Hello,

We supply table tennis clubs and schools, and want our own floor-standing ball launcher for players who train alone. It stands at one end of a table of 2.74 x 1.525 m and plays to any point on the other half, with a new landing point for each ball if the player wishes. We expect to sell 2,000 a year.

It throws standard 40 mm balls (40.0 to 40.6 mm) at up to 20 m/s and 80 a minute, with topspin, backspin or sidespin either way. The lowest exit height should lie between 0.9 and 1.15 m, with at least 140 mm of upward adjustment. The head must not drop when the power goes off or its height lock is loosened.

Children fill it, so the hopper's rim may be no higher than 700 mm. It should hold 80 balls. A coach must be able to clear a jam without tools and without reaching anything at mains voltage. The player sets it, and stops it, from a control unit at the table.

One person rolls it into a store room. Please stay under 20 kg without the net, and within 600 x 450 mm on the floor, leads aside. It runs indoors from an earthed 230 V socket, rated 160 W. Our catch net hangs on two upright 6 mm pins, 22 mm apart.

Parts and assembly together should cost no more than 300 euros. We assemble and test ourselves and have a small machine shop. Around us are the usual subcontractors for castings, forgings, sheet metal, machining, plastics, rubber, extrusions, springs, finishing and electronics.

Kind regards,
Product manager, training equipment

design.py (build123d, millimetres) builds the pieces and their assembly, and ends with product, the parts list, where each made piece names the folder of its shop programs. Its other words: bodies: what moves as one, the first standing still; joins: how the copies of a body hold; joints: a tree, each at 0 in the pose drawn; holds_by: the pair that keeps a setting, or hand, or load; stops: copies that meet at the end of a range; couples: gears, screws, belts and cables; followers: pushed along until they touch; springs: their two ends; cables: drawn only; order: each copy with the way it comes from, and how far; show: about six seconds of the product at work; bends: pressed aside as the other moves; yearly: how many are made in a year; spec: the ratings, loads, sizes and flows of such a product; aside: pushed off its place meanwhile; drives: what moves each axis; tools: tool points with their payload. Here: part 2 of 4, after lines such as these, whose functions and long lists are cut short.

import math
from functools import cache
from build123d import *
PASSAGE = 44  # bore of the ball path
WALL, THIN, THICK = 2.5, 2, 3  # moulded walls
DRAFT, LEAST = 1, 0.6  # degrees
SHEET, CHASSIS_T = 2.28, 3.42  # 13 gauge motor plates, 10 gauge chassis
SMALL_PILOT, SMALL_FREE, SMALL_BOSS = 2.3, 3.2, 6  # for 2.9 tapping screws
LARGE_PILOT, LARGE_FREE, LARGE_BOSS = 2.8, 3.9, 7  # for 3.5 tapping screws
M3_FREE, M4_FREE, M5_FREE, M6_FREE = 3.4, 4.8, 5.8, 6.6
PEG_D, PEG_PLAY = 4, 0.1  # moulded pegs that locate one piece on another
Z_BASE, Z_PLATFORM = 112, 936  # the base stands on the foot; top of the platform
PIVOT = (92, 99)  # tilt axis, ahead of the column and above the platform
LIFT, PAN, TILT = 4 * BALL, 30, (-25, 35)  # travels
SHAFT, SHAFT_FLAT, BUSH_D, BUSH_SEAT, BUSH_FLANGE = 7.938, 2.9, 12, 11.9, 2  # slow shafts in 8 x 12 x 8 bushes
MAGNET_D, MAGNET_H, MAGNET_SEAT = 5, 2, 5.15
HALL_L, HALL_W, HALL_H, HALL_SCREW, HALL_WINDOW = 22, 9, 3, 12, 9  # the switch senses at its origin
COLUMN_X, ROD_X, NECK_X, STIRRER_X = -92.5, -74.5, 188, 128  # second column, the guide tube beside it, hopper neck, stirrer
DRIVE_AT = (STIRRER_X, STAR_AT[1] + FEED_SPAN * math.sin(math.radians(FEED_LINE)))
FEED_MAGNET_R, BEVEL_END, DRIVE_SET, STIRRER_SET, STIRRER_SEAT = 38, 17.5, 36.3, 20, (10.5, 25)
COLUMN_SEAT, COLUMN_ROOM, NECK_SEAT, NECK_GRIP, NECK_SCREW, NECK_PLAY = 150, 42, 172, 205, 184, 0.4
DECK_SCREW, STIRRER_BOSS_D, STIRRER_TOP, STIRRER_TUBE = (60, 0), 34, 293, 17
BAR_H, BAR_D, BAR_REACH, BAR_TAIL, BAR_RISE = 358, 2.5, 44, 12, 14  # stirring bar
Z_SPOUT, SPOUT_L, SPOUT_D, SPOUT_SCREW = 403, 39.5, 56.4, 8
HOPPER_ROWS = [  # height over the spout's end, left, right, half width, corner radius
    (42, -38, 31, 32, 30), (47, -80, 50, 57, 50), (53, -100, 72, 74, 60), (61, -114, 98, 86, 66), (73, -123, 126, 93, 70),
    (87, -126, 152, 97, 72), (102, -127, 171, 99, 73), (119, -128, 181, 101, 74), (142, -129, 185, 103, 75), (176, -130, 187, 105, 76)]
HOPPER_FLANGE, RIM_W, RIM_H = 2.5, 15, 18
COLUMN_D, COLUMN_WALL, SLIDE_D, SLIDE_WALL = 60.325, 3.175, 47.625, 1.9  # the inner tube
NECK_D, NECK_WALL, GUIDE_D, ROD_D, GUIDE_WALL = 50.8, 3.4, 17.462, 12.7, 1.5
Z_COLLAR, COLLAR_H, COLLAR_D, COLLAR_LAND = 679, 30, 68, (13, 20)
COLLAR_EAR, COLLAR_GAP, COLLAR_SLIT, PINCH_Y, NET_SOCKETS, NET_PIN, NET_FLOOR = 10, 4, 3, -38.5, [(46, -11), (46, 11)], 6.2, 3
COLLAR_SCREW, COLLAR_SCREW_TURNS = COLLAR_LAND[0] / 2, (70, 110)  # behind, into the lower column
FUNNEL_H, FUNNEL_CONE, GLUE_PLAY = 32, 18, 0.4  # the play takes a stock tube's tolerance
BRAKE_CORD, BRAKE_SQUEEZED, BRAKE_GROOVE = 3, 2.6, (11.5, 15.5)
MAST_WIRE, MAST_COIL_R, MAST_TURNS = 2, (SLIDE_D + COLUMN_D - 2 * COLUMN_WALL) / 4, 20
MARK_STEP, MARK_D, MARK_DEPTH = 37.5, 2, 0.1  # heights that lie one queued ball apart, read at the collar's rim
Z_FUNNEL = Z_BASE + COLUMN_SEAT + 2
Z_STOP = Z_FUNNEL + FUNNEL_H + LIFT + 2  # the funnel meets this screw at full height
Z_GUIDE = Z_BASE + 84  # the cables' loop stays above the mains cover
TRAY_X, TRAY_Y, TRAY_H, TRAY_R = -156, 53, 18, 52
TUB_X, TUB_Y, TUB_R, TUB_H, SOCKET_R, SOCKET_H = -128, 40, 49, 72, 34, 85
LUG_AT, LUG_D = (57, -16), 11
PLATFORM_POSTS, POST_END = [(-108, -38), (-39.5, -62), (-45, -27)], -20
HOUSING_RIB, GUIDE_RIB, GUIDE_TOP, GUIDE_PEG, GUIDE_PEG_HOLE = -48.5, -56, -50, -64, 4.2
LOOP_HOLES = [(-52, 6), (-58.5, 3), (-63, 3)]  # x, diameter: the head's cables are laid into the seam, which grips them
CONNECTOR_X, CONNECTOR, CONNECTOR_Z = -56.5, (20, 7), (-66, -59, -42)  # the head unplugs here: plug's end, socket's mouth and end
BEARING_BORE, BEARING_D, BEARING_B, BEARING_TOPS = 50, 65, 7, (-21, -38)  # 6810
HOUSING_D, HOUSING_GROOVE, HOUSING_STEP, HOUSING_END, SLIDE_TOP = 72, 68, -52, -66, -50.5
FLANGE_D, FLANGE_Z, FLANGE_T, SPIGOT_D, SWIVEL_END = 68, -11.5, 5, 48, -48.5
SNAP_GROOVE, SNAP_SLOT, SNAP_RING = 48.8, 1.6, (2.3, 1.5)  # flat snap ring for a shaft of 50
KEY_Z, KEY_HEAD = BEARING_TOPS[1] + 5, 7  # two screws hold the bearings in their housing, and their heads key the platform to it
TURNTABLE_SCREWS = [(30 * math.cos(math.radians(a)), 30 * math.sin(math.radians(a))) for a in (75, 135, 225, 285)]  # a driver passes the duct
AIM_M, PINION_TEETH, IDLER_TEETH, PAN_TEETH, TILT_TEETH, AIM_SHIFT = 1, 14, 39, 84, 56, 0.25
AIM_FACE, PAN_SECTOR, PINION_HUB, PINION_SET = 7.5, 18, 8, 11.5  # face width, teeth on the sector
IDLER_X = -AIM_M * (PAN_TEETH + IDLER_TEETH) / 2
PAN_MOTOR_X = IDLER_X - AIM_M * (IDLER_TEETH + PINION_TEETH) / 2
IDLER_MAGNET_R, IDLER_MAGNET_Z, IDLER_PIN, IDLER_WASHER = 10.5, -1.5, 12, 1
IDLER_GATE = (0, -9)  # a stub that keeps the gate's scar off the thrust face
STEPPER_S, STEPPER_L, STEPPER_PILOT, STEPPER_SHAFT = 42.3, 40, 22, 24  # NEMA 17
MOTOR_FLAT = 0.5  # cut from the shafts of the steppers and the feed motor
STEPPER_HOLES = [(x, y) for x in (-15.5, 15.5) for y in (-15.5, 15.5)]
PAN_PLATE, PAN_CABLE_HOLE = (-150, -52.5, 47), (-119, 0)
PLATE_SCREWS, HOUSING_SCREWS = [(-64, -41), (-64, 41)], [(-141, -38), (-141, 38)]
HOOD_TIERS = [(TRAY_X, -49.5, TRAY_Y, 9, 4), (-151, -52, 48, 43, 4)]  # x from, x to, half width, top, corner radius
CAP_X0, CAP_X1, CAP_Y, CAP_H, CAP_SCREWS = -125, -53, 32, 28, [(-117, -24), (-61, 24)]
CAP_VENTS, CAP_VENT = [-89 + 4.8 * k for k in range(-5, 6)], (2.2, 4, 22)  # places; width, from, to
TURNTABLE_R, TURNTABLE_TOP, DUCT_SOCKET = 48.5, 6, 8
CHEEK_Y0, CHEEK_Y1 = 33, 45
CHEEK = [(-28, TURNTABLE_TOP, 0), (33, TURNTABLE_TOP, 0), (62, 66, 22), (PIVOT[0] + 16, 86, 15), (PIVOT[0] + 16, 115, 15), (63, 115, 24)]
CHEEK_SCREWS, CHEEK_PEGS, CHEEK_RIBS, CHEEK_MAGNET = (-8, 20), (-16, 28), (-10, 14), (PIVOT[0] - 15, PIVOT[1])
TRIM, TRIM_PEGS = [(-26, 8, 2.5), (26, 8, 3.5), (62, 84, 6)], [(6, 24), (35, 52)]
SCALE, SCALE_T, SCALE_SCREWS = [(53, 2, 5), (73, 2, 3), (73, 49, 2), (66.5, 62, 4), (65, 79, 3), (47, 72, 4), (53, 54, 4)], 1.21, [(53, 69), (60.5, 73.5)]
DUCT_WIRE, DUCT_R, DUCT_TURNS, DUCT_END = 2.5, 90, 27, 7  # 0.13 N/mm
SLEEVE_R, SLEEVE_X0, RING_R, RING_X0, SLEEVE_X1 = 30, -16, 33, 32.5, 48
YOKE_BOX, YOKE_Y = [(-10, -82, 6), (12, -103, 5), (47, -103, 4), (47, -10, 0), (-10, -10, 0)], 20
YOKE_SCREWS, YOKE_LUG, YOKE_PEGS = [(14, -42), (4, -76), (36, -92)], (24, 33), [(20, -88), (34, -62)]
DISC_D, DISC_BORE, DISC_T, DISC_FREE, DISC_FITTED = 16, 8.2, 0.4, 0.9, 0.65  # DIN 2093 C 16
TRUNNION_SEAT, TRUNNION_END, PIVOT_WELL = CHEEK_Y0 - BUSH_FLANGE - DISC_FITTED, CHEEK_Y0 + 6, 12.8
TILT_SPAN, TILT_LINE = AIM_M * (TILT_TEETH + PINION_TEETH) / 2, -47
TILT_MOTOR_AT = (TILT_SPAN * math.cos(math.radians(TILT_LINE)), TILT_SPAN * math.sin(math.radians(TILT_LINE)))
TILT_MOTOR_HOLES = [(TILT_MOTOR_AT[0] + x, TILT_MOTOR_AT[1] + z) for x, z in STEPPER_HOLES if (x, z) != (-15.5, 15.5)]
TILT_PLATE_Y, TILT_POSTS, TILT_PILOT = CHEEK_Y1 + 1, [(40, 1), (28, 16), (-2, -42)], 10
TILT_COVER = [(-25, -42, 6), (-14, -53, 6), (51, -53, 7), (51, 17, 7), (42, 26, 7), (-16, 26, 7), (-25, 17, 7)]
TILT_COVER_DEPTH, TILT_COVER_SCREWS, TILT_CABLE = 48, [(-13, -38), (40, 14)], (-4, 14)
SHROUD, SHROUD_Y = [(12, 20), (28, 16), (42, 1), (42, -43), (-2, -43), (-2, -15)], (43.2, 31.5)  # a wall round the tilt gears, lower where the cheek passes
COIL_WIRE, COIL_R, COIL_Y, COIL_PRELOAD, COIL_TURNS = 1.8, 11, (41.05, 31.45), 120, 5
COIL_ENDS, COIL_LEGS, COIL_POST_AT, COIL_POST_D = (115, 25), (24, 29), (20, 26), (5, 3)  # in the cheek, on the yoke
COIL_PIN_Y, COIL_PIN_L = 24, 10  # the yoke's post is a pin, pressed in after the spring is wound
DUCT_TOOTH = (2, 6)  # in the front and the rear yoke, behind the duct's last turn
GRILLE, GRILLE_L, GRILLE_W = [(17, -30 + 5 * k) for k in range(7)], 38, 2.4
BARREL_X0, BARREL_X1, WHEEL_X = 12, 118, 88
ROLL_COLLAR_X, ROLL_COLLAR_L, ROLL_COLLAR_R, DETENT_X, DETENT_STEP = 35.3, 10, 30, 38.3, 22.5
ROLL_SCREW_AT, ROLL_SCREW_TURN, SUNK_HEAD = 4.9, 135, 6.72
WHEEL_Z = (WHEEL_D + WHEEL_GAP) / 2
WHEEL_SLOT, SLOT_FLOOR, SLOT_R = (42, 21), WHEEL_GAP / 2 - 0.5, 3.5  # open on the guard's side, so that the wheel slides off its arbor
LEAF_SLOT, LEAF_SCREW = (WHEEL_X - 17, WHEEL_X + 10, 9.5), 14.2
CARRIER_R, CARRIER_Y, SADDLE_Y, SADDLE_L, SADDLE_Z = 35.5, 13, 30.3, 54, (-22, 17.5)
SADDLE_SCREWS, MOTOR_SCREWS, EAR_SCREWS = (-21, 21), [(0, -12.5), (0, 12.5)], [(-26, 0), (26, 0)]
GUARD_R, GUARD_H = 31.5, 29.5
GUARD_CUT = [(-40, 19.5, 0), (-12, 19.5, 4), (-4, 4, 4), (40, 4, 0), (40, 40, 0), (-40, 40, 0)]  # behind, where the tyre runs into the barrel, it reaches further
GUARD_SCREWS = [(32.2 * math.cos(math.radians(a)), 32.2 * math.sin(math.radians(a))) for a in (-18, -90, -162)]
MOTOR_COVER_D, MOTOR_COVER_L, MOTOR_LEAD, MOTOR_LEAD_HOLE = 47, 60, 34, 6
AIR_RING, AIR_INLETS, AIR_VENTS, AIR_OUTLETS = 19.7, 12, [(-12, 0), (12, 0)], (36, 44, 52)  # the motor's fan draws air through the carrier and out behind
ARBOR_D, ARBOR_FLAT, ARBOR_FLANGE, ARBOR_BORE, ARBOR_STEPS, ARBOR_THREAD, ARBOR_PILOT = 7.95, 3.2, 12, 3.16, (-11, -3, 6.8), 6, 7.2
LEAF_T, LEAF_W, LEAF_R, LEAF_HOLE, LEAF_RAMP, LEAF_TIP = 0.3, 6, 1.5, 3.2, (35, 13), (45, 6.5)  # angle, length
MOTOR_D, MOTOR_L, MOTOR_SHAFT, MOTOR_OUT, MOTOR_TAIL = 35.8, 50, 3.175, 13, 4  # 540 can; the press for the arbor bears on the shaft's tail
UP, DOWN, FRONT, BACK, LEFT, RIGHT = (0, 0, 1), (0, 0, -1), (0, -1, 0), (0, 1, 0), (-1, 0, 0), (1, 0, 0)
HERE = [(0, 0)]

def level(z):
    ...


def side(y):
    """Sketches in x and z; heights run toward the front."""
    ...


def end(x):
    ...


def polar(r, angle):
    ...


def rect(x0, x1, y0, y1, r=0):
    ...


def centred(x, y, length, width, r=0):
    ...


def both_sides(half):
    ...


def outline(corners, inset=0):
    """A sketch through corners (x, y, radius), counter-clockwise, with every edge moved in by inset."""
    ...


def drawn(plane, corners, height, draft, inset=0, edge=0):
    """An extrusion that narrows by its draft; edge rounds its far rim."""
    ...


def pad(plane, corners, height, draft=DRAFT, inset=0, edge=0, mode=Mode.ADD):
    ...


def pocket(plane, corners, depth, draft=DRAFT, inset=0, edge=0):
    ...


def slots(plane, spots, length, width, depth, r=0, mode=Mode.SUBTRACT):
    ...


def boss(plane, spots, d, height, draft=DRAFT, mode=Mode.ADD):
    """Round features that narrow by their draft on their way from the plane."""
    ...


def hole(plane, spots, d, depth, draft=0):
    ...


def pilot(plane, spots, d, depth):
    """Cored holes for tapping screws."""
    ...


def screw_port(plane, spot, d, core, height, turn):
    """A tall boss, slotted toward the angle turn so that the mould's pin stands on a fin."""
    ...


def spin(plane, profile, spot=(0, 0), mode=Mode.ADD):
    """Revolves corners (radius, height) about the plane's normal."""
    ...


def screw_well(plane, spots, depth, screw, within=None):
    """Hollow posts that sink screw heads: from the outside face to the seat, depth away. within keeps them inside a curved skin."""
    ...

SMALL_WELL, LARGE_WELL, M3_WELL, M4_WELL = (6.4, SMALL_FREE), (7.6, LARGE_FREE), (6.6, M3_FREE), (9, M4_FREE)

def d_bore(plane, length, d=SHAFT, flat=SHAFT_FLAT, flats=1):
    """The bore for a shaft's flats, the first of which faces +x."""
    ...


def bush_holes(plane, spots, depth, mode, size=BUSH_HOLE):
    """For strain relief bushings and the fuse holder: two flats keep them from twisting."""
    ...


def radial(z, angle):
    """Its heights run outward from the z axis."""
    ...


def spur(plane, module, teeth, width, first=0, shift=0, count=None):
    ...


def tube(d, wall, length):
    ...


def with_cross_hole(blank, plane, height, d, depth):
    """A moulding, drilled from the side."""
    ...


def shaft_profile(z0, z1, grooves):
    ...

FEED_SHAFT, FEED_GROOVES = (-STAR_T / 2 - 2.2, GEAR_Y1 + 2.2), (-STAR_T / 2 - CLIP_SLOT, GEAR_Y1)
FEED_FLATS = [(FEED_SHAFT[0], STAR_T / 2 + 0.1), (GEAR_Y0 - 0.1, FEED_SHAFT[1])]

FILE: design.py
def make_feed_shaft():
    with BuildPart() as shaft:
        spin(level(0), shaft_profile(*FEED_SHAFT, FEED_GROOVES))
        for z0, z1 in FEED_FLATS:
            pocket(end(SHAFT_FLAT), rect(-SHAFT, SHAFT, z0, z1), 2, 0)
        pocket(end(-SHAFT_FLAT), rect(-SHAFT, SHAFT, *FEED_FLATS[0]), -2, 0)  # the elastic star wheel is driven by two flats
    return shaft.part


STIRRER_SHAFT, STIRRER_GROOVE = (STIRRER_SEAT[0], BAR_H + 7 - DRIVE_AT[1]), STIRRER_TOP + BUSH_FLANGE - DRIVE_AT[1]
STIRRER_FLAT, BAR_AT, BAR_PILOT = (STIRRER_SHAFT[0], STIRRER_SEAT[1] + 0.6), BAR_H - DRIVE_AT[1], 4


def make_stirrer_shaft():
    with BuildPart() as shaft:
        spin(level(0), shaft_profile(*STIRRER_SHAFT, [STIRRER_GROOVE]))
        pocket(end(SHAFT_FLAT), rect(-SHAFT, SHAFT, *STIRRER_FLAT), 2, 0)
        hole(end(-SHAFT), [(0, BAR_AT)], BAR_D + 0.1, 2 * SHAFT)
        hole(level(STIRRER_SHAFT[1]), HERE, 4, BAR_AT - STIRRER_SHAFT[1])
        hole(level(BAR_AT), HERE, 3.3, -BAR_PILOT)
    return shaft.part


def make_stirring_bar():
    with BuildPart() as bar:
        with BuildLine(Plane.XZ) as path:
            FilletPolyline((-BAR_TAIL, 0), (BAR_REACH, 0), (BAR_REACH, BAR_RISE), radius=2 * BAR_D)
        sweep(Face(Wire.make_circle(BAR_D / 2, end(-BAR_TAIL))), path.wire())
    return bar.part


# ================================================================ hopper, from the end of its spout
def hopper_rows(count=37):
    """Rows at even steps, on curves through the given ones that never overshoot them."""
    rows, out = HOPPER_ROWS, []
    rates = [[v - u for u, v in zip(a, b)] for a, b in zip(rows, rows[1:])]
    slopes = [rates[0], *([2 * p * q / (p + q) for p, q in zip(a, b)] for a, b in zip(rates, rates[1:])), rates[-1]]
    for i in range(count):
        s = i * (len(rows) - 1) / (count - 1)
        k = min(int(s), len(rows) - 2)
        t = s - k
        out.append([(1 + 2 * t) * (1 - t) ** 2 * a + t * (1 - t) ** 2 * p + t * t * (3 - 2 * t) * b + t * t * (t - 1) * q for a, b, p, q in zip(rows[k], rows[k + 1], slopes[k], slopes[k + 1])])
    return out


@cache
def hopper_form(inset):
    rows, sections = hopper_rows(), []
    for k, (z, left, right, half, r) in enumerate(rows):
        a, b = rows[max(k - 1, 0)], rows[min(k + 1, len(rows) - 1)]
        off = [inset * math.hypot(1, (b[i] - a[i]) / (b[0] - a[0])) for i in (1, 2, 3)]
        left, right, half = left + off[0], right - off[1], half - off[2]
        sections.append(level(z) * outline(rect(left, right, -half, half, min(r - off[2], (right - left) / 2 - 1))))
    return Solid.make_loft([s.outer_wire() for s in sections])


def hopper_mouth():
    _, left, right, half, r = HOPPER_ROWS[-1]
    return rect(left, right, -half, half, r)


def hopper_blank():
    top, floor = HOPPER_ROWS[-1][0], HOPPER_ROWS[0][0]
    with BuildPart() as hopper:
        add(hopper_form(0))
        boss(level(floor + 1.5), HERE, SPOUT_D, -floor - 1.5, LEAST)
        pad(level(top), hopper_mouth(), -THIN, inset=-HOPPER_FLANGE)
        add(hopper_form(THICK), mode=Mode.SUBTRACT)
        hole(level(SPOUT_L), HERE, NECK_D + 0.35, -SPOUT_L, -LEAST)
        hole(level(SPOUT_L), HERE, PASSAGE, 10, -3)
        hole(level(floor - 2), [(STIRRER_X - NECK_X, 0)], SHAFT + 2, 12)
    return hopper.part


def make_hopper():
    return with_cross_hole(hopper_blank(), side(0), SPOUT_SCREW, M3_FREE, SPOUT_D)


RIM_OUT = -HOPPER_FLANGE - 0.4 - WALL


def make_hopper_rim():
    """It lies on the hopper's flange at z = 0."""
    skirt = THICK - RIM_H
    with BuildPart() as rim:
        pad(level(skirt), hopper_mouth(), RIM_H, 2, RIM_OUT - 0.6, 3.5)
        pocket(level(skirt), hopper_mouth(), -skirt, 2, RIM_OUT + WALL - 0.6)
        pad(level(0), hopper_mouth(), -3, 2, RIM_OUT + RIM_W - WALL)
        pocket(level(THICK), hopper_mouth(), -THICK - 3, 4, RIM_OUT + RIM_W - 0.6)
    return rim.part


# ================================================================ columns
LOWER_COLUMN_L = Z_COLLAR + COLLAR_LAND[0] - Z_BASE - COLUMN_SEAT
UPPER_COLUMN_L = Z_PLATFORM + HOUSING_STEP - Z_COLLAR - COLLAR_LAND[1]
SLIDE_L = Z_PLATFORM + SLIDE_TOP - Z_FUNNEL - FUNNEL_CONE
GUIDE_L = Z_PLATFORM + GUIDE_TOP - Z_GUIDE
NECK_L = Z_SPOUT + SPOUT_L - Z_BASE - NECK_SEAT
COLLAR_WAYS = [radial(COLLAR_SCREW, turn) for turn in COLLAR_SCREW_TURNS]
COLUMN_TAPS = [radial(Z_STOP - Z_BASE - COLUMN_SEAT, 90), *(radial(LOWER_COLUMN_L - COLLAR_LAND[0] + COLLAR_SCREW, turn) for turn in COLLAR_SCREW_TURNS)]
HEIGHT_MARKS = [Z_COLLAR + COLLAR_H - Z_FUNNEL - FUNNEL_CONE - MARK_STEP * k for k in range(1, int(LIFT / MARK_STEP) + 1)]
GUIDE_PEG_AT = GUIDE_L + GUIDE_PEG - GUIDE_TOP
BRAKE_ROOT = COLUMN_D / 2 - COLUMN_WALL - BRAKE_SQUEEZED


def make_lower_column():
    with BuildPart() as column:
        add(tube(COLUMN_D, COLUMN_WALL, LOWER_COLUMN_L))
        for way in COLUMN_TAPS:
            hole(way, HERE, 4, COLUMN_D)
    return column.part


def make_upper_column():
    return tube(COLUMN_D, COLUMN_WALL, UPPER_COLUMN_L)


def make_slide_tube():
    with BuildPart() as slide:
        add(tube(SLIDE_D, SLIDE_WALL, SLIDE_L))
        for z in HEIGHT_MARKS:  # spotted with a drill's point
            spin(side(-SLIDE_D / 2), [(0, 0), (0, -MARK_DEPTH - 0.3 * MARK_D), (MARK_D / 2, -MARK_DEPTH), (MARK_D / 2, 0)], (0, z), Mode.SUBTRACT)
    return slide.part


def make_mast_spring():
    """Round the slide tube, from the collar to the swivel housing, with the head down. Its first and last half turns lie flat."""
    rise = (Z_PLATFORM + HOUSING_END - Z_COLLAR - COLLAR_LAND[1] - MAST_WIRE) / (2 * MAST_TURNS)
    ends = [Vector(-MAST_COIL_R * (-1) ** k, 0, MAST_WIRE / 2 + rise * min(max(k - 1, 0), 2 * MAST_TURNS)) for k in range(2 * MAST_TURNS + 3)]
    with BuildPart() as spring:
        path = Wire([Edge.make_tangent_arc(start, Vector(BACK if k % 2 else FRONT), stop) for k, (start, stop) in enumerate(zip(ends, ends[1:]))])
        add(Solid.sweep(Face(Wire.make_circle(MAST_WIRE / 2, Plane(ends[0], z_dir=Vector(FRONT)))), path))
    return spring.part


def pegged_tube(d):
    with BuildPart() as column:
        add(tube(d, GUIDE_WALL, GUIDE_L))
        hole(side(d), [(0, GUIDE_PEG_AT)], GUIDE_PEG_HOLE, 2 * d)
    return column.part


def make_second_column():
    return pegged_tube(GUIDE_D)


def make_guide_tube():
    return pegged_tube(ROD_D)


def make_neck():
    with BuildPart() as neck:
        add(tube(NECK_D, NECK_WALL, NECK_L))
        hole(side(0), [(0, NECK_L - SPOUT_L + SPOUT_SCREW), (0, NECK_SCREW - NECK_SEAT)], 3, NECK_D)
    return neck.part


def make_funnel():
    r, bore, seat = COLUMN_D / 2 - COLUMN_WALL - 0.25, SLIDE_D / 2 - SLIDE_WALL, (SLIDE_D + GLUE_PLAY) / 2
    low, high = BRAKE_GROOVE
    with BuildPart() as funnel:
        spin(level(0), [(r - 1.6, 0), (r - 0.15, 0), (r, low), (BRAKE_ROOT, low), (BRAKE_ROOT, high), (r, high), (r - 0.25, FUNNEL_H), (seat + 0.15, FUNNEL_H), (seat, FUNNEL_CONE),
                        (bore, FUNNEL_CONE), (bore + 0.1, low)])
    return funnel.part


# The collar is screwed to the column behind, and its play lies at the slit: the pinch screw always closes on the slide tube alone.
COLLAR_BORES = (COLUMN_D + 1, SLIDE_D + 0.25)
COLLAR_SHIFT = (COLUMN_D - COLLAR_BORES[0]) / 2


def collar_blank(stock=0):
    """The collar as cast, with stock in its two bores. Its parting lies in the middle of the land."""
    land, lean = COLLAR_LAND, 3 * bool(stock)
    mid = sum(land) / 2
    with BuildPart() as collar:
        for height in (COLLAR_H - mid, -mid):
            boss(level(mid), HERE, COLLAR_D, height, 1.5)
            boss(level(mid), NET_SOCKETS, 13, height, 1.5)
            for x0, x1 in ((-COLLAR_EAR, -COLLAR_GAP / 2), (COLLAR_GAP / 2, COLLAR_EAR)):
                pad(level(mid), rect(x0, x1, PINCH_Y - 5.5, -30, 1.5), height * 0.55, 1.5)
            for x, y in NET_SOCKETS:
                pad(level(mid), centred(x - 11, y, 16, 4), height, 1.5)
        hole(level(NET_FLOOR), NET_SOCKETS, NET_PIN, COLLAR_H - NET_FLOOR, -1.5)
        hole(level(0), [(0, COLLAR_SHIFT)], COLLAR_BORES[0] - 2 * stock, land[0] - stock, lean)
        hole(level(COLLAR_H), HERE, COLUMN_D + 1.4, land[1] - COLLAR_H, 3)
        for height in (-5, 5):
            hole(level(mid), HERE, COLLAR_BORES[1] - 3 * stock, height, -lean)
    return collar.part


def make_collar():
    with BuildPart() as collar:
        add(collar_blank())
        pocket(level(0), rect(-COLLAR_SLIT / 2, COLLAR_SLIT / 2, -50, 0), COLLAR_H, 0)
        pinch = [(PINCH_Y, sum(COLLAR_LAND) / 2)]
        hole(end(0), pinch, 5.5, -20)
        hole(end(0), pinch, 5, 20)
        for way in COLLAR_WAYS:
            hole(way, HERE, 4.5, COLLAR_D)
    return collar.part


# ================================================================ platform
def wedge(z0, z1, flat_top=False):
    """Keeps what lies between two heights, drafted toward the front."""
    fall = 60 * math.tan(math.radians(LEAST))
    return drawn(end(-170), [(0, z0), (0, z1), (-60, z1 - fall * (not flat_top)), (-60, z0 + fall)], 250, 0)


def tier(corners, z0, z1, inset, flat_top=False):
    return drawn(level(z0 - 1), corners, z1 - z0 + 2, 0, inset) & wedge(z0, z1, flat_top)


@cache
def platform_form(inset):
    """The front half's skin."""
    tray = both_sides([(TRAY_X - 1, -1, 0), (TRAY_X, -TRAY_Y, 4), (TRAY_R, -TRAY_Y, TRAY_R - 1)])
    with BuildPart() as form:
        add(tier(tray, inset - TRAY_H, -inset, inset, not inset))
        add(tier(rect(TUB_X, 0, -TUB_Y, TUB_Y, TUB_Y - 1), inset - TUB_H, -6, inset))
        add(tier(centred(0, 0, 2 * TUB_R, 2 * TUB_R, TUB_R), inset - TUB_H, -6, inset))
        add(tier(centred(0, 0, 2 * SOCKET_R, 2 * SOCKET_R, SOCKET_R), inset - SOCKET_H, -TUB_H + 6, inset * 0.8))
    return form.part


def platform_top_holes(mode, depth):
    boss(level(-9), [PLATE_SCREWS[0]], SMALL_PILOT, depth + 9, 0, mode)
    boss(level(-WALL - 1), [HOUSING_SCREWS[0]], LARGE_FREE, depth + WALL + 1, 0, mode)


def platform_under_holes(mode, depth):
    boss(level(WALL + 1 - TRAY_H), [HOUSING_SCREWS[0]], 8, -depth, 0, mode)


GUIDES = [(COLUMN_X, GUIDE_D), (ROD_X, ROD_D)]


def platform_openings(mode):
    """What lies open at the seam: for swivel, gears, columns and the head's cables."""
    boss(level(-WALL - 1), HERE, FLANGE_D + 2, WALL + 2, 0, mode)
    pad(side(0), rect(-126, -46.5, -2 * WALL, 1), 28, 2, mode=mode)
    boss(level(-SOCKET_H - 1), HERE, COLUMN_D, WALL + 2, 0, mode)
    for x, d in GUIDES + LOOP_HOLES:
        boss(level(-TUB_H - 5), [(x, 0)], d, WALL + 6, 0, mode)


PAN_STOP = polar(AIM_M * PAN_TEETH / 2 - 3, 180 + PAN + 3 + 180 * PAN_SECTOR / PAN_TEETH)  # where the sector's rim meets its rib


@cache
def platform_half():
    with BuildPart() as half:
        add(platform_form(0))
        add(tier(centred(ROD_X, 0, ROD_D + 4, ROD_D + 4, ROD_D / 2 + 2), -TUB_H - 4, -TUB_H + 2, 0))
        add(platform_form(WALL), mode=Mode.SUBTRACT)
        with BuildPart(mode=Mode.PRIVATE) as ribs:
            for x0, x1, z in ((-38, 52, HOUSING_RIB), (-130, -44.3, GUIDE_RIB)):
                pad(side(0), rect(x0, x1, z - 1, z + 1), 55, -LEAST)
            hole(level(-60), HERE, HOUSING_GROOVE, 50)
            pocket(side(0), centred(CONNECTOR_X, GUIDE_RIB, CONNECTOR[0] + 0.4, 6), CONNECTOR[1] / 2 + 0.1)
            boss(side(-HOUSING_D / 2 - 0.4), [(0, KEY_Z)], KEY_HEAD + 3.6, 14, -LEAST)
            hole(side(-HOUSING_D / 2 - 0.4), [(0, KEY_Z)], KEY_HEAD + 0.08, 14, LEAST)
            pad(side(PAN_STOP[1]), rect(PAN_STOP[0], PAN_STOP[0] + THIN, -TRAY_H, 0), 16, -LEAST)
            pad(side(PAN_STOP[1]), centred(PAN_STOP[0] + 10.5, FLANGE_Z + AIM_FACE / 2, 19, THIN), 16, -LEAST)
            pad(side(PLATE_SCREWS[0][1] + 3), centred(PLATE_SCREWS[0][0], -4.5, SMALL_BOSS - 0.6, 9), 16, -LEAST)
            for x, d in GUIDES:
                hole(level(GUIDE_RIB - 3), [(x, 0)], d, 6)
                boss(side(GUIDE_WALL - d / 2), [(x, GUIDE_PEG)], 3.9, 36, -LEAST)
                pad(side(-d / 2 - 0.3), rect(x - 0.8, x + 0.8, 1 - TUB_H, GUIDE_RIB), 36, -LEAST)  # the peg's web
            add(platform_form(WALL / 2), mode=Mode.INTERSECT)
        add(ribs.part)
        platform_openings(Mode.SUBTRACT)
        platform_top_holes(Mode.SUBTRACT, 1)
        platform_under_holes(Mode.SUBTRACT, WALL + 2)
    return half.part


def lug(depth):
    inside = platform_form(WALL / 2) if depth > 0 else platform_form(WALL / 2).mirror(Plane.XZ)
    add(drawn(side(0), rect(TUB_R - 4, LUG_AT[0] + LUG_D / 2, LUG_AT[1] - LUG_D / 2, LUG_AT[1] + LUG_D / 2, 2), depth, DRAFT) - inside)


def make_front_platform():
    with BuildPart() as half:
        add(platform_half())
        with BuildPart(mode=Mode.PRIVATE) as bosses:
            boss(side(POST_END), PLATFORM_POSTS, LARGE_BOSS - 0.4, 25, -LEAST)
            pilot(side(POST_END), PLATFORM_POSTS, LARGE_PILOT, 25)
            add(platform_form(WALL / 2), mode=Mode.INTERSECT)
        add(bosses.part)
        lug(4)
        hole(side(0), [LUG_AT], LARGE_FREE, 4)
    return half.part


def make_rear_platform():
    with BuildPart() as half:
        add(platform_half().mirror(Plane.XZ))
        within = platform_form(WALL / 2).mirror(Plane.XZ) + drawn(side(1), rect(TUB_X, 0, -TUB_H, 0), 40, 0)
        screw_well(side(TUB_Y + 1), PLATFORM_POSTS, TUB_Y + 1 - POST_END, LARGE_WELL, within)
        lug(-4)
        boss(side(0), [LUG_AT], LARGE_BOSS, -10)
        pilot(side(0), [LUG_AT], LARGE_PILOT, -10)
    return half.part


def housing_profile():
    r, seat, top, floor = HOUSING_D / 2, BEARING_D / 2 - 0.006, BEARING_TOPS[0] + 0.5, BEARING_TOPS[1] - BEARING_B
    spigot, socket, groove = (COLUMN_D - GLUE_PLAY) / 2 - COLUMN_WALL, (SLIDE_D + GLUE_PLAY) / 2, HOUSING_GROOVE / 2
    return [(socket + 0.5, HOUSING_END), (spigot - 0.5, HOUSING_END), (spigot, HOUSING_END + 0.5), (spigot, HOUSING_STEP), (r - 0.5, HOUSING_STEP), (r, HOUSING_STEP + 0.5),
            (r, HOUSING_RIB - 1.5), (groove, HOUSING_RIB - 1.5), (groove, HOUSING_RIB + 1.5), (r, HOUSING_RIB + 1.5), (r, top - 0.5), (r - 0.5, top),
            (seat + 0.5, top), (seat, top - 0.5), (seat, floor), (seat - 2, floor), (seat - 2, SWIVEL_END - 0.5), (PASSAGE / 2, SWIVEL_END - 0.5),
            (PASSAGE / 2, SLIDE_TOP), (socket, SLIDE_TOP), (socket, HOUSING_END + 0.5)]


def make_swivel_housing():
    with BuildPart() as housing:
        spin(level(0), housing_profile())
        hole(side(HOUSING_D), [(0, KEY_Z)], 4, 2 * HOUSING_D)
    return housing.part


def swivel_profile():
    seat, r, spigot, top, under = BEARING_BORE / 2 + 0.006, FLANGE_D / 2, SPIGOT_D / 2, TURNTABLE_TOP - WALL - 0.2, FLANGE_Z - FLANGE_T
    return [(PASSAGE / 2 + 1, SWIVEL_END), (seat - 0.5, SWIVEL_END), (seat, SWIVEL_END + 0.5), (seat, BEARING_TOPS[0]), (seat + 2, BEARING_TOPS[0]), (seat + 2, under), (r, under),
            (r, FLANGE_Z), (spigot, FLANGE_Z), (spigot, top - 0.5), (spigot - 0.5, top), (PASSAGE / 2, top), (PASSAGE / 2, SWIVEL_END + 2)]


SNAP_Z = BEARING_TOPS[1] - BEARING_B - SNAP_SLOT


def make_swivel():
    with BuildPart() as swivel:
        spin(level(0), swivel_profile())
        spin(level(SNAP_Z), rect(SNAP_GROOVE / 2, BEARING_BORE, 0, SNAP_SLOT), mode=Mode.SUBTRACT)
        hole(level(FLANGE_Z), TURNTABLE_SCREWS, 3, -FLANGE_T)
    return swivel.part


SPACER_D, SPACER_WALL, SPACER_L = 64.8, 2, BEARING_TOPS[0] - BEARING_B - BEARING_TOPS[1]


def make_bearing_spacer():
    with BuildPart() as spacer:
        add(tube(SPACER_D, SPACER_WALL, SPACER_L))
        hole(side(SPACER_D), [(0, KEY_Z - BEARING_TOPS[1])], 4.2, 2 * SPACER_D)
    return spacer.part


def make_pan_sector():
    with BuildPart() as sector:
        spur(level(0), AIM_M, PAN_TEETH, AIM_FACE, 180 - 180 * (PAN_SECTOR - 1) / PAN_TEETH, AIM_SHIFT, PAN_SECTOR)
        hole(level(AIM_FACE), HERE, AIM_M * PAN_TEETH - 8, THICK - AIM_FACE, 2)
        boss(level(0), HERE, FLANGE_D + 1, THICK)
        hole(level(0), HERE, SPIGOT_D + 0.3, THICK)
        hole(level(0), TURNTABLE_SCREWS, M3_FREE, THICK)
    return sector.part


def make_idler():
    """It hangs under the plate, whose underside is z = 0."""
    low, web, magnet = FLANGE_Z + 0.3, FLANGE_Z + 0.3 + WALL, [(0, IDLER_MAGNET_R)]
    with BuildPart() as idler:
        spur(level(low), AIM_M, IDLER_TEETH, AIM_FACE - 0.3, 0, -AIM_SHIFT)
        hole(level(FLANGE_Z + AIM_FACE), HERE, AIM_M * IDLER_TEETH - 8, web - FLANGE_Z - AIM_FACE, 2)
        boss(level(low), HERE, 11, -IDLER_WASHER - 0.15 - low)
        for spot, d in (((0, 0), 10), (IDLER_GATE, 3)):
            boss(level(low), [spot], d, 0.15 - IDLER_WASHER - IDLER_PIN - low)
        boss(level(low), magnet, MAGNET_D + 3.4, IDLER_MAGNET_Z - low)
        hole(level(IDLER_MAGNET_Z), magnet, MAGNET_SEAT, -MAGNET_H)
        hole(level(low), magnet, MAGNET_D - 0.6, IDLER_MAGNET_Z - low - 1.5 - MAGNET_H, DRAFT)
        hole(level(0), HERE, 6.15, -IDLER_WASHER - IDLER_PIN)
    return idler.part


def pinion_blank():
    with BuildPart() as pinion:
        spur(level(0), AIM_M, PINION_TEETH, AIM_FACE, 0, AIM_SHIFT)
        boss(level(AIM_FACE), HERE, 13, PINION_HUB)
        hole(level(0), HERE, 5.1, AIM_FACE)
        d_bore(level(AIM_FACE), PINION_HUB, 5, 2.5 - MOTOR_FLAT)
    return pinion.part


def make_pinion():
    return with_cross_hole(pinion_blank(), end(0), PINION_SET, 3, 8)


PAN_MOTOR_SCREWS = [(PAN_MOTOR_X + x, y) for x, y in STEPPER_HOLES]
PAN_SENSOR_SCREW = (IDLER_X, IDLER_MAGNET_R + HALL_SCREW)


def make_pan_plate():
    x0, x1, half = PAN_PLATE
    with BuildPart() as plate:
        pad(level(0), rect(x0, x1, -half, half, 3), SHEET, 0)
        for spots, d in [([(PAN_MOTOR_X, 0)], STEPPER_PILOT + 0.2), (PAN_MOTOR_SCREWS, M3_FREE), (PLATE_SCREWS, SMALL_FREE), (HOUSING_SCREWS, LARGE_FREE),
                         ([(IDLER_X, IDLER_MAGNET_R)], HALL_WINDOW), ([PAN_CABLE_HOLE], 12), ([(IDLER_X, 0)], 6.4), ([PAN_SENSOR_SCREW], 3)]:
            hole(level(0), spots, d, SHEET)
    return plate.part


@cache
def rear_housing_form(inset):
    with BuildPart() as form:
        for x0, x1, half, top, r in HOOD_TIERS:
            pad(level(-inset), rect(x0, x1, -half, half, r), top, DRAFT, inset, 2.4 - inset)
    return form.part


def make_rear_housing():
    top = HOOD_TIERS[1][3]
    with BuildPart() as housing:
        add(rear_housing_form(0))
        add(rear_housing_form(THIN), mode=Mode.SUBTRACT)
        for spot in HOUSING_SCREWS:
            screw_port(level(SHEET), spot, LARGE_BOSS, LARGE_PILOT, top - SHEET - THIN, 0)
        slots(level(top), [(PAN_MOTOR_X, 0)], STEPPER_S + 4, STEPPER_S + 12, -THIN, 3)
        hole(level(top), CAP_SCREWS, SMALL_FREE, -THIN)
    return housing.part


@cache
def cap_form(inset):
    return drawn(level(-inset), rect(CAP_X0, CAP_X1, -CAP_Y, CAP_Y, 4), CAP_H, DRAFT, inset, 3 - inset)


def cap_vents(hand, mode, depth=4):
    width, z0, z1 = CAP_VENT
    slots(side(hand * (CAP_Y - THIN - 1)), [(x, (z0 + z1) / 2) for x in CAP_VENTS], width, z1 - z0, -hand * depth, mode=mode)


def make_vented_cap():
    with BuildPart() as cap:
        add(cap_form(0))
        add(cap_form(THIN), mode=Mode.SUBTRACT)
        for spot, turn in zip(CAP_SCREWS, (45, 225)):
            screw_port(level(0), spot, SMALL_BOSS, SMALL_PILOT, CAP_H - THIN, turn)
        for hand in (-1, 1):
            cap_vents(hand, Mode.SUBTRACT)
    return cap.part


# ================================================================ arm
CHEEK_FOOT, FOOT_PEGS = ([(x, s * (CHEEK_Y0 + CHEEK_Y1 - 2) / 2) for s in (-1, 1) for x in places] for places in (CHEEK_SCREWS, CHEEK_PEGS))
DUCT_D = PASSAGE + 2 * DUCT_WIRE


@cache
def turntable_form(inset):
    with BuildPart() as form:
        pad(level(0.8 - inset), centred(0, 0, 2 * TURNTABLE_R, 2 * TURNTABLE_R, TURNTABLE_R), TURNTABLE_TOP - 0.8, 2, inset)
        pad(level(0.8 - inset), rect(CHEEK[0][0] - 1, CHEEK[1][0] + 1, -CHEEK_Y1 - 0.5, CHEEK_Y1 + 0.5, 6), TURNTABLE_TOP - 0.8, 2, inset)
    return form.part


def make_turntable():
    under, seat = TURNTABLE_TOP - WALL, FLANGE_Z + THICK
    with BuildPart() as table:
        add(turntable_form(0))
        add(turntable_form(WALL), mode=Mode.SUBTRACT)
        boss(level(under), HERE, SPIGOT_D + 5.4, seat - under)
        boss(level(under), TURNTABLE_SCREWS, 7.4, seat - under)
        hole(level(under), HERE, SPIGOT_D + 0.1, seat - under, -LEAST)
        boss(level(TURNTABLE_TOP), HERE, DUCT_D + 4.6, DUCT_SOCKET)
        boss(level(TURNTABLE_TOP), FOOT_PEGS, PEG_D, WALL)
        for x in CHEEK_RIBS:
            pad(level(TURNTABLE_TOP), centred(x, 0, THIN, 2 * CHEEK_Y0 - 0.6), DUCT_SOCKET - 0.5)
        hole(level(TURNTABLE_TOP), HERE, DUCT_D + 0.1, DUCT_SOCKET, -3)
        hole(level(TURNTABLE_TOP), HERE, PASSAGE, -WALL)
        hole(level(TURNTABLE_TOP), TURNTABLE_SCREWS, M3_FREE - 0.1, seat - TURNTABLE_TOP, -LEAST)
        hole(level(TURNTABLE_TOP), CHEEK_FOOT, SMALL_FREE, -WALL)
    return table.part


@cache
def cheek_form(inset):
    return drawn(side(inset - CHEEK_Y0), [(x, z - 1 if z == TURNTABLE_TOP and not inset else z, r) for x, z, r in CHEEK], CHEEK_Y1 - CHEEK_Y0, DRAFT, inset) \
        & drawn(level(TURNTABLE_TOP), rect(-40, 130, -50, 0), 130, 0)


def cheek_foot_holes(mode, depth=0):
    boss(level(TURNTABLE_TOP + 9), CHEEK_FOOT[:2], SMALL_PILOT, -9 - depth, 0, mode)
    boss(level(TURNTABLE_TOP + THICK + 0.5), FOOT_PEGS[:2], PEG_D + PEG_PLAY, -THICK - 0.5 - depth, 0, mode)


@cache
def cheek():
    with BuildPart() as piece:
        add(cheek_form(0))
        fillet([e for e in piece.faces().sort_by(Axis.Y)[0].edges() if e.center().Z > TURNTABLE_TOP + 1], 1.5)
        add(cheek_form(THICK), mode=Mode.SUBTRACT)
        inner, depth = side(THICK - CHEEK_Y1 - 1), CHEEK_Y0 - CHEEK_Y1 + THICK - 1
        boss(inner, [PIVOT], BUSH_D + 5.4, depth)
        hole(side(-CHEEK_Y0), [PIVOT], BUSH_SEAT, 6)
        hole(side(0.5 - TRUNNION_END), [PIVOT], PIVOT_WELL, CHEEK_Y1 - TRUNNION_END + 0.5, -DRAFT)
        for x in CHEEK_SCREWS:
            pad(inner, rect(x - 2.9, x + 2.9, TURNTABLE_TOP + 1, TURNTABLE_TOP + 11), depth)
        cheek_foot_holes(Mode.SUBTRACT)
        hole(side(-CHEEK_Y1), TRIM_PEGS, 3.3, -THICK)
    return piece.part


TILT_SECTOR = 14  # teeth
SECTOR_FIRST = TILT_LINE - 180 * (TILT_SECTOR - 3) / TILT_TEETH
SECTOR_LAST = SECTOR_FIRST + 360 * (TILT_SECTOR - 1) / TILT_TEETH
SECTOR_SPAN = (SECTOR_FIRST - 360 / TILT_TEETH, SECTOR_LAST + 360 / TILT_TEETH)


def make_front_cheek():
    inner, teeth = side(THICK - CHEEK_Y1), side(AIM_FACE - CHEEK_Y1).shift_origin((PIVOT[0], AIM_FACE - CHEEK_Y1, PIVOT[1]))
    with BuildPart() as piece:
        add(cheek())
        with BuildPart(mode=Mode.PRIVATE) as sector:
            spur(teeth, AIM_M, TILT_TEETH, AIM_FACE, SECTOR_FIRST, -AIM_SHIFT, TILT_SECTOR)
            for ends in ((SECTOR_SPAN[0], SECTOR_FIRST), (SECTOR_LAST, SECTOR_SPAN[1])):  # blind ends stop the pinion at 28 degrees down and 41 up
                pad(teeth, [(0, 0), *(polar(AIM_M * (TILT_TEETH / 2 + 0.6), a) for a in ends)], AIM_FACE, 0)
            hole(inner, [PIVOT], AIM_M * TILT_TEETH - 9, THICK - AIM_FACE, -2)
            hole(side(0), [PIVOT], PIVOT_WELL + 2, CHEEK_Y1)
        add(sector.part)
        boss(inner, [CHEEK_MAGNET], MAGNET_D + 3, -1.2)
        hole(side(-CHEEK_Y1), [CHEEK_MAGNET], MAGNET_SEAT, -MAGNET_H)
        boss(inner, SCALE_SCREWS, SMALL_BOSS - 0.4, CHEEK_Y0 - CHEEK_Y1 + THICK)
        pilot(side(-CHEEK_Y0), SCALE_SCREWS, SMALL_PILOT, CHEEK_Y1 - CHEEK_Y0 - THICK)
    return piece.part


def along_leg(k, reach, out=0):
    """A point of the balance spring's leg, from the tilt axis: 0 the cheek's leg, 1 the yoke's."""
    (x, z), (u, v) = polar(COIL_R + out, COIL_ENDS[k]), polar(reach, COIL_ENDS[k] + (-90 if k else 90))
    return x + u, z + v


COIL_POSTS = [along_leg(k, COIL_POST_AT[k], (COIL_WIRE + COIL_POST_D[k]) / 2) for k in (0, 1)]
COIL_ANGLE = 360 * COIL_TURNS + COIL_ENDS[0] - COIL_ENDS[1]


def make_rear_cheek():
    with BuildPart() as piece:
        add(cheek().mirror(Plane.XZ))
        boss(side(CHEEK_Y1 - 1), [(PIVOT[0] + COIL_POSTS[0][0], PIVOT[1] + COIL_POSTS[0][1])], COIL_POST_D[0] + 0.1, THICK + 4)
    return piece.part


def make_balance_spring():
    """Round the tilt axis. The head's weight winds it tighter."""
    with BuildPart() as spring:
        hole_r, (deep, shallow) = COIL_R - COIL_WIRE / 2, COIL_Y
        spin(side(0), rect(hole_r, hole_r + COIL_WIRE, -deep - COIL_WIRE / 2, COIL_WIRE / 2 - shallow, 0.45 * COIL_WIRE))
        for k, y in enumerate(COIL_Y):
            (x0, z0), (x1, z1) = along_leg(k, 0), along_leg(k, 1)
            boss(Plane((x0, y, z0), z_dir=(x1 - x0, 0, z1 - z0)), HERE, COIL_WIRE - 0.02, COIL_LEGS[k], 0)
    return spring.part


def make_front_trim():
    with BuildPart() as trim:
        pad(side(-CHEEK_Y1), TRIM, 2.6, 25)
        boss(side(-CHEEK_Y1), TRIM_PEGS, 3, -THICK + 0.2)
    return trim.part


def make_rear_trim():
    with BuildPart() as trim:
        add(make_front_trim().mirror(Plane.XZ))
    return trim.part


SCALE_TICKS = [(SCALE[1][0] - (9 if k % 2 == 0 else 6), SCALE[1][0] - 1, 8 + 5 * k) for k in range(9)]


def make_scale():
    """It lies behind y = 0."""
    with BuildPart() as scale_plate:
        pad(side(0), SCALE, -SCALE_T, 0)
        hole(side(0), SCALE_SCREWS, SMALL_FREE, -SCALE_T)
        for x0, x1, z in SCALE_TICKS:
            pocket(side(0), rect(x0, x1, z - 0.1, z + 0.1), -0.3, 0)
    return scale_plate.part

def duct_arcs():
    """The coil as it lies from the turntable to the yoke: two half circles a turn, each (start, direction, end)."""
    r, rise, run = (PASSAGE + DUCT_WIRE) / 2, PIVOT[1] - DUCT_R - TURNTABLE_TOP - DUCT_WIRE / 2, PIVOT[0] - DUCT_R + DUCT_END
    bend, ends = math.pi * DUCT_R / 2, []
    for k in range(2 * DUCT_TURNS + 1):
        s = k / (2 * DUCT_TURNS) * (rise + bend + run) - rise
        a = min(max(s, 0), bend) / DUCT_R
        centre = Vector(DUCT_R * (1 - math.cos(a)) + max(s - bend, 0), 0, PIVOT[1] - DUCT_R + DUCT_R * math.sin(a) + min(s, 0))
        ends.append(centre + Vector(-math.cos(a), 0, math.sin(a)) * (r * (-1) ** k))
    return [(start, Vector(BACK if k % 2 else FRONT), stop) for k, (start, stop) in enumerate(zip(ends, ends[1:]))]


def make_duct():
    arcs = duct_arcs()
    with BuildPart() as duct:
        path = Wire([Edge.make_tangent_arc(*arc) for arc in arcs])
        add(Solid.sweep(Face(Wire.make_circle(DUCT_WIRE / 2, Plane(arcs[0][0], z_dir=arcs[0][1]))), path))
    return duct.part


# ================================================================ head
BARREL_BORE = NECK_D / 2 + 0.15
SLEEVE = [(DUCT_D / 2 + 3, SLEEVE_X0), (SLEEVE_R, SLEEVE_X0 + 0.2), (SLEEVE_R, RING_X0 - 2), (RING_R, RING_X0 + 0.5), (RING_R, SLEEVE_X1 - 0.4), (BARREL_BORE, SLEEVE_X1),
          (BARREL_BORE, SLEEVE_X1 - 2.4), (RING_R - WALL, SLEEVE_X1 - 2.7), (RING_R - WALL, ROLL_COLLAR_X), (BARREL_BORE, ROLL_COLLAR_X - 0.3), (BARREL_BORE, ROLL_COLLAR_X - 2.4),
          (SLEEVE_R - WALL, ROLL_COLLAR_X - 2.6), (SLEEVE_R - WALL, BARREL_X0 + 5), (BARREL_BORE, BARREL_X0 + 4.8), (BARREL_BORE, BARREL_X0 + 2.4), (SLEEVE_R - WALL, BARREL_X0 + 2.2),
          (SLEEVE_R - WALL, 6.2), (DUCT_D / 2 + 0.05, 6), (DUCT_D / 2 + 0.05, 3.4), (SLEEVE_R - WALL, 3.2), (SLEEVE_R - WALL, SLEEVE_X0 + 3)]
YOKE_RIBS = [(3.4, 6, DUCT_D / 2 + 0.05), (BARREL_X0 + 2.4, BARREL_X0 + 4.8, BARREL_BORE), (ROLL_COLLAR_X - 2.4, ROLL_COLLAR_X - 0.3, BARREL_BORE)]
PLUNGER_D, PLUNGER_L, ROLL_STOP = 6, 14, 2


@cache
def yoke_half():
    with BuildPart() as half:
        pad(side(0), YOKE_BOX, YOKE_Y, DRAFT, 0, 3)
        pocket(side(0), YOKE_BOX, YOKE_Y - WALL, DRAFT, WALL, 0.5)
        boss(side(-SLEEVE_R + 2.4), HERE, DISC_D + 1.5, TRUNNION_SEAT - SLEEVE_R + 2.4)
        boss(side(-TRUNNION_SEAT), HERE, SHAFT - 0.05, TRUNNION_END - TRUNNION_SEAT, 0)
        hole(end(SLEEVE_X0), HERE, 2 * SLEEVE_R - 2, RING_X0 - SLEEVE_X0)
        hole(end(RING_X0), HERE, 2 * RING_R - 2, SLEEVE_X1 - RING_X0)
        spin(end(0), SLEEVE)
        pocket(side(0), YOKE_BOX, YOKE_Y - WALL, DRAFT, WALL, 0.5)
        nose = -ROLL_COLLAR_R - 0.15
        with BuildPart(mode=Mode.PRIVATE) as ribs:  # they carry duct and barrel on across the box, and cradle the detent
            for x0, x1, bore in YOKE_RIBS:
                pad(side(-YOKE_Y + 1), rect(x0, x1, -RING_R - 1, -10), 1 - YOKE_Y, LEAST)
                hole(end(x0), HERE, 2 * bore, x1 - x0)
            for z0, z1 in ((nose - 4.5, nose - 1.5), (nose - PLUNGER_L - THIN, nose - PLUNGER_L + THIN)):
                pad(side(-YOKE_Y + 1), rect(YOKE_RIBS[2][0], YOKE_BOX[2][0] - 1, z0, z1), 1 - YOKE_Y, LEAST)
        add(ribs.part)
        split(bisect_by=Plane.XZ, keep=Keep.TOP)
        pilot(side(-TRUNNION_END), HERE, LARGE_PILOT, SLEEVE_R - 0.5 - TRUNNION_END)
        hole(level(nose + 1), [(DETENT_X, 0)], PLUNGER_D + 0.1, -PLUNGER_L - 1)
    return half.part


def duct_tooth(hand):
    start, _, stop = duct_arcs()[-1 if hand > 0 else -2]
    x = (start.X + stop.X) / 2 - PIVOT[0] - (DUCT_WIRE + DUCT_TOOTH[0]) / 2 - 0.2
    add(drawn(side(hand * (SLEEVE_R - 1)), centred(x, 0, *DUCT_TOOTH), hand * (SLEEVE_R - 1.3 - PASSAGE / 2), DRAFT))


def on_sleeve(feature):
    """Adds what stands on the yoke's outside, less what would reach into its bore."""
    with BuildPart(mode=Mode.PRIVATE) as outside:
        add(feature)
        hole(end(SLEEVE_X0), HERE, 2 * SLEEVE_R - 2, RING_X0 - SLEEVE_X0)
        hole(end(RING_X0), HERE, 2 * RING_R - 2, SLEEVE_X1 - RING_X0)
    add(outside.part)


def shroud():
    with BuildPart() as wall:
        for k, (a, b) in enumerate(zip(SHROUD, SHROUD[1:])):
            a, b, top = Vector(a), Vector(b), SHROUD_Y[k == len(SHROUD) - 2]
            plane = Plane((a.X, -top, a.Y), (b.X - a.X, 0, b.Y - a.Y), BACK)
            pad(plane, rect(-0.8, (b - a).length + 0.8, -0.8, 0.8), top - YOKE_Y + 1, -LEAST)
    return wall.part


def make_front_yoke():
    with BuildPart() as half:
        add(yoke_half())
        duct_tooth(-1)
        boss(side(-YOKE_Y + 1), YOKE_SCREWS, SMALL_BOSS, 1 - YOKE_Y)
        pilot(side(0), YOKE_SCREWS, SMALL_PILOT, YOKE_Y - WALL)
        boss(side(0), [YOKE_LUG], 7.4, 8)
        pilot(side(0), [YOKE_LUG], SMALL_PILOT, 8)
        for (x, z), foot in zip(TILT_POSTS, (RING_R - 1.5, SLEEVE_R - 7, YOKE_Y - 1)):
            with BuildPart(mode=Mode.PRIVATE) as post:
                boss(side(-TILT_PLATE_Y), [(x, z)], SMALL_BOSS, foot - TILT_PLATE_Y, -DRAFT)
            on_sleeve(post.part)
        on_sleeve(shroud())
        boss(side(-YOKE_Y + 1), YOKE_PEGS, PEG_D + 1.6, 1 - YOKE_Y)
        boss(side(0), YOKE_PEGS, PEG_D, -THICK)
        pilot(side(-TILT_PLATE_Y), TILT_POSTS, SMALL_PILOT, -TILT_PILOT)
        hole(side(TILT_PILOT - TILT_PLATE_Y), TILT_POSTS, SMALL_PILOT + 0.3, TILT_PILOT + 12 - TILT_PLATE_Y, -DRAFT)
    return half.part


def make_rear_yoke():
    with BuildPart() as half:
        add(yoke_half().mirror(Plane.XZ))
        duct_tooth(1)
        with BuildPart(mode=Mode.PRIVATE) as post:
            boss(side(TRUNNION_SEAT), COIL_POSTS[1:], LARGE_BOSS, TRUNNION_SEAT - YOKE_Y + 1, -DRAFT)
        on_sleeve(post.part)
        hole(side(COIL_PIN_Y), COIL_POSTS[1:], COIL_POST_D[1], -COIL_PIN_L)
        boss(side(YOKE_Y - 1), YOKE_PEGS, PEG_D + 3.6, YOKE_Y - 1)
        hole(side(0), YOKE_PEGS, PEG_D + PEG_PLAY, WALL - YOKE_Y, LEAST)
        screw_well(side(YOKE_Y), YOKE_SCREWS, YOKE_Y, SMALL_WELL)
        pad(side(RING_R - 1), rect(ROLL_COLLAR_X + 6.4, SLEEVE_X1 - 1, -ROLL_STOP, ROLL_STOP), RING_R + 1 - ROLL_COLLAR_R, 0)  # the roll stop
        boss(side(0), [YOKE_LUG], 7.4, -WALL)
        hole(side(0), [YOKE_LUG], SMALL_FREE, -WALL)
    return half.part


TILT_SENSOR_AT = (CHEEK_MAGNET[0] - PIVOT[0], 0)
TILT_TAPS = [*TILT_COVER_SCREWS, (TILT_SENSOR_AT[0], -HALL_SCREW)]


def make_tilt_plate():
    with BuildPart() as plate:
        pad(level(0), TILT_COVER, SHEET, 0, WALL + 0.3)
        for spots, d in [([TILT_MOTOR_AT], STEPPER_PILOT + 0.2), (TILT_MOTOR_HOLES, M3_FREE), (TILT_POSTS, SMALL_FREE), ([TILT_SENSOR_AT], HALL_WINDOW), (TILT_TAPS, 3)]:
            hole(level(0), spots, d, SHEET)
    return plate.part


@cache
def tilt_cover_form(inset):
    return drawn(level(-inset), TILT_COVER, TILT_COVER_DEPTH, DRAFT, inset, 5 - inset)


TILT_WALL = side(TILT_COVER[1][1]).rotated((-DRAFT, 0, 0))  # the cover's lower wall, outside


def tilt_cable_hole(mode, depth=5):
    bush_holes(TILT_WALL.offset(-WALL - 1), [TILT_CABLE], depth, mode)


def make_tilt_cover():
    with BuildPart() as cover:
        add(tilt_cover_form(0))
        add(tilt_cover_form(WALL), mode=Mode.SUBTRACT)
        screw_well(level(TILT_COVER_DEPTH), TILT_COVER_SCREWS, SHEET - TILT_COVER_DEPTH, M3_WELL)
        slots(level(TILT_COVER_DEPTH), GRILLE, GRILLE_L, GRILLE_W, -WALL)
        tilt_cable_hole(Mode.SUBTRACT)
    return cover.part


COLLAR_PLANE = end(ROLL_COLLAR_X + 0.1)
ROLL_SCREW_WAY = radial(ROLL_SCREW_AT, ROLL_SCREW_TURN)
ROLL_TAP_WAY = Plane(COLLAR_PLANE.location * ROLL_SCREW_WAY.location)  # the same on the barrel


def wheel_slot():
    """The upper wheel's, seen from above."""
    return rect(WHEEL_X - WHEEL_SLOT[0] / 2, WHEEL_X + WHEEL_SLOT[0] / 2, -NECK_D / 2, WHEEL_SLOT[1] / 2, SLOT_R)


def make_barrel():
    with BuildPart() as barrel:
        add(end(BARREL_X0) * tube(NECK_D, NECK_WALL, BARREL_X1 - BARREL_X0))
        for turn in (0, 180):
            pocket(Plane.XY.rotated((turn, 0, 0)).offset(SLOT_FLOOR), wheel_slot(), NECK_D, 0)
        pocket(side(NECK_D), rect(*LEAF_SLOT[:2], -LEAF_SLOT[2] / 2, LEAF_SLOT[2] / 2, SLOT_R), 2 * NECK_D, 0)
        hole(side(NECK_D), [(WHEEL_X + x, 0) for x in (*SADDLE_SCREWS, LEAF_SCREW)], 3, 2 * NECK_D)
        hole(ROLL_TAP_WAY, HERE, 3, NECK_D)
    return barrel.part


def roll_collar_blank():
    """Along z; +y is up when the head is upright."""
    stop = 90 + math.degrees(math.asin(ROLL_STOP / (ROLL_COLLAR_R - 2)))
    with BuildPart() as collar:
        boss(level(0), HERE, 2 * ROLL_COLLAR_R, ROLL_COLLAR_L - 0.2, 0)
        for k in range(-4, 5):
            a = -90 + DETENT_STEP * k
            pocket(level(0), [polar(ROLL_COLLAR_R - 1.4, a), polar(ROLL_COLLAR_R + 0.5, a - 4.5), polar(ROLL_COLLAR_R + 0.5, a + 4.5)], ROLL_COLLAR_L, 0)
        with BuildSketch(level(6)):  # the recess for the stop
            add(outline([(0, 0), *(polar(60, stop * k / 2) for k in range(-2, 3))]))
            Circle(ROLL_COLLAR_R - 2.3, mode=Mode.SUBTRACT)
        extrude(amount=ROLL_COLLAR_L, mode=Mode.SUBTRACT)
        hole(level(0), HERE, NECK_D + 0.25, ROLL_COLLAR_L)
    return collar.part


def make_roll_collar():
    r, sunk = ROLL_COLLAR_R, SUNK_HEAD / 2
    with BuildPart() as collar:
        add(roll_collar_blank())
        spin(ROLL_SCREW_WAY, [(0, 0), (1.6, 0), (1.6, r + 1.6 - sunk), (sunk + 1, r + 1), (0, r + 1)], mode=Mode.SUBTRACT)
    return collar.part


# ---------------------------------------------------------------- wheel units: origin in the wheel's middle, z toward the motor, +y toward the barrel
def saddle_outline():
    return rect(-SADDLE_L / 2, SADDLE_L / 2, WHEEL_Z + SADDLE_Z[0], WHEEL_Z + SADDLE_Z[1], 3.5)


def make_carrier():
    face, screws = CARRIER_Y + THICK, [(x, WHEEL_Z) for x in SADDLE_SCREWS]
    with BuildPart() as carrier:
        boss(level(CARRIER_Y), HERE, 2 * CARRIER_R, THICK)
        pad(level(CARRIER_Y), saddle_outline(), SADDLE_Y - CARRIER_Y, DRAFT, 0, 2)
        pocket(level(CARRIER_Y), saddle_outline(), SADDLE_Y - CARRIER_Y - WALL, DRAFT, WALL)
        boss(level(SADDLE_Y - 1), screws, 7.4, -5)
        hole(end(-40), [(WHEEL_Z, 0)], NECK_D, 80)
        hole(level(NECK_D / 2 + LEAF_T), screws[1:], 8, -3)  # the leaf lies under this boss
        pocket(level(NECK_D / 2 + LEAF_T), centred(SADDLE_SCREWS[1], WHEEL_Z, 9, LEAF_W + 0.6), -3, 0)
        hole(level(SADDLE_Y), screws, M3_FREE, -8)
        inlets = [polar(AIR_RING, 360 * (k + 0.5) / AIR_INLETS) for k in range(AIR_INLETS)]
        for spots, d in ((HERE, 13.1), (MOTOR_SCREWS + inlets, M3_FREE), (AIR_VENTS, 5), (EAR_SCREWS + GUARD_SCREWS, SMALL_FREE)):  # 540 motor face
            hole(level(face), spots, d, -THICK)
    return carrier.part


@cache
def motor_cover_form(inset):
    return drawn(level(-inset), centred(0, 0, MOTOR_COVER_D, MOTOR_COVER_D, MOTOR_COVER_D / 2), MOTOR_COVER_L, LEAST, inset, 3 - inset)


MOTOR_LEAD_WAY = radial(MOTOR_LEAD, -115)
MOTOR_COVER_HOLES = [MOTOR_LEAD_WAY, *(radial(z, 180) for z in AIR_OUTLETS)]


def motor_cover_blank():
    with BuildPart() as cover:
        add(motor_cover_form(0))
        boss(level(0), EAR_SCREWS, SMALL_BOSS + 0.6, 8)
        add(motor_cover_form(THIN), mode=Mode.SUBTRACT)
        pilot(level(0), EAR_SCREWS, SMALL_PILOT, 8)
        hole(level(MOTOR_COVER_L), [polar(9, 90 * k) for k in range(4)], 3, -THIN)
    return cover.part


def make_motor_cover():
    with BuildPart() as cover:
        add(motor_cover_blank())
        for way in MOTOR_COVER_HOLES:
            hole(way, HERE, MOTOR_LEAD_HOLE, MOTOR_COVER_D)
    return cover.part


@cache
def guard_form(inset):
    """Its rim lies on z = 0, and it reaches down."""
    return drawn(level(inset), centred(0, 0, 2 * GUARD_R, 2 * GUARD_R, GUARD_R), -GUARD_H, LEAST, inset, 2.6 - inset)


def make_wheel_guard():
    with BuildPart() as guard:
        add(guard_form(0))
        boss(level(0), GUARD_SCREWS, SMALL_BOSS, -8)
        add(guard_form(THIN), mode=Mode.SUBTRACT)
        pilot(level(0), GUARD_SCREWS, SMALL_PILOT, -8)
        pocket(level(0), GUARD_CUT, -GUARD_H, -2)
    return guard.part


def arbor_profile():
    back, step, tip = (-z for z in ARBOR_STEPS)
    floor, r = CARRIER_Y + THICK - MOTOR_OUT, ARBOR_BORE / 2  # the motor's shaft stops on the floor of the blind bore
    return [(2, tip), (ARBOR_D / 2 - 0.4, tip), (ARBOR_D / 2, tip + 0.4), (ARBOR_D / 2, step), (ARBOR_FLANGE / 2, step), (ARBOR_FLANGE / 2, back),
            (r + 0.4, back), (r, back - 0.4), (r, floor + 0.5), (1.5, floor + 0.4), (1.5, floor), (0, floor),
            (0, tip + ARBOR_PILOT + 1), (1.65, tip + ARBOR_PILOT), (1.65, tip + ARBOR_THREAD), (2, tip + ARBOR_THREAD)]
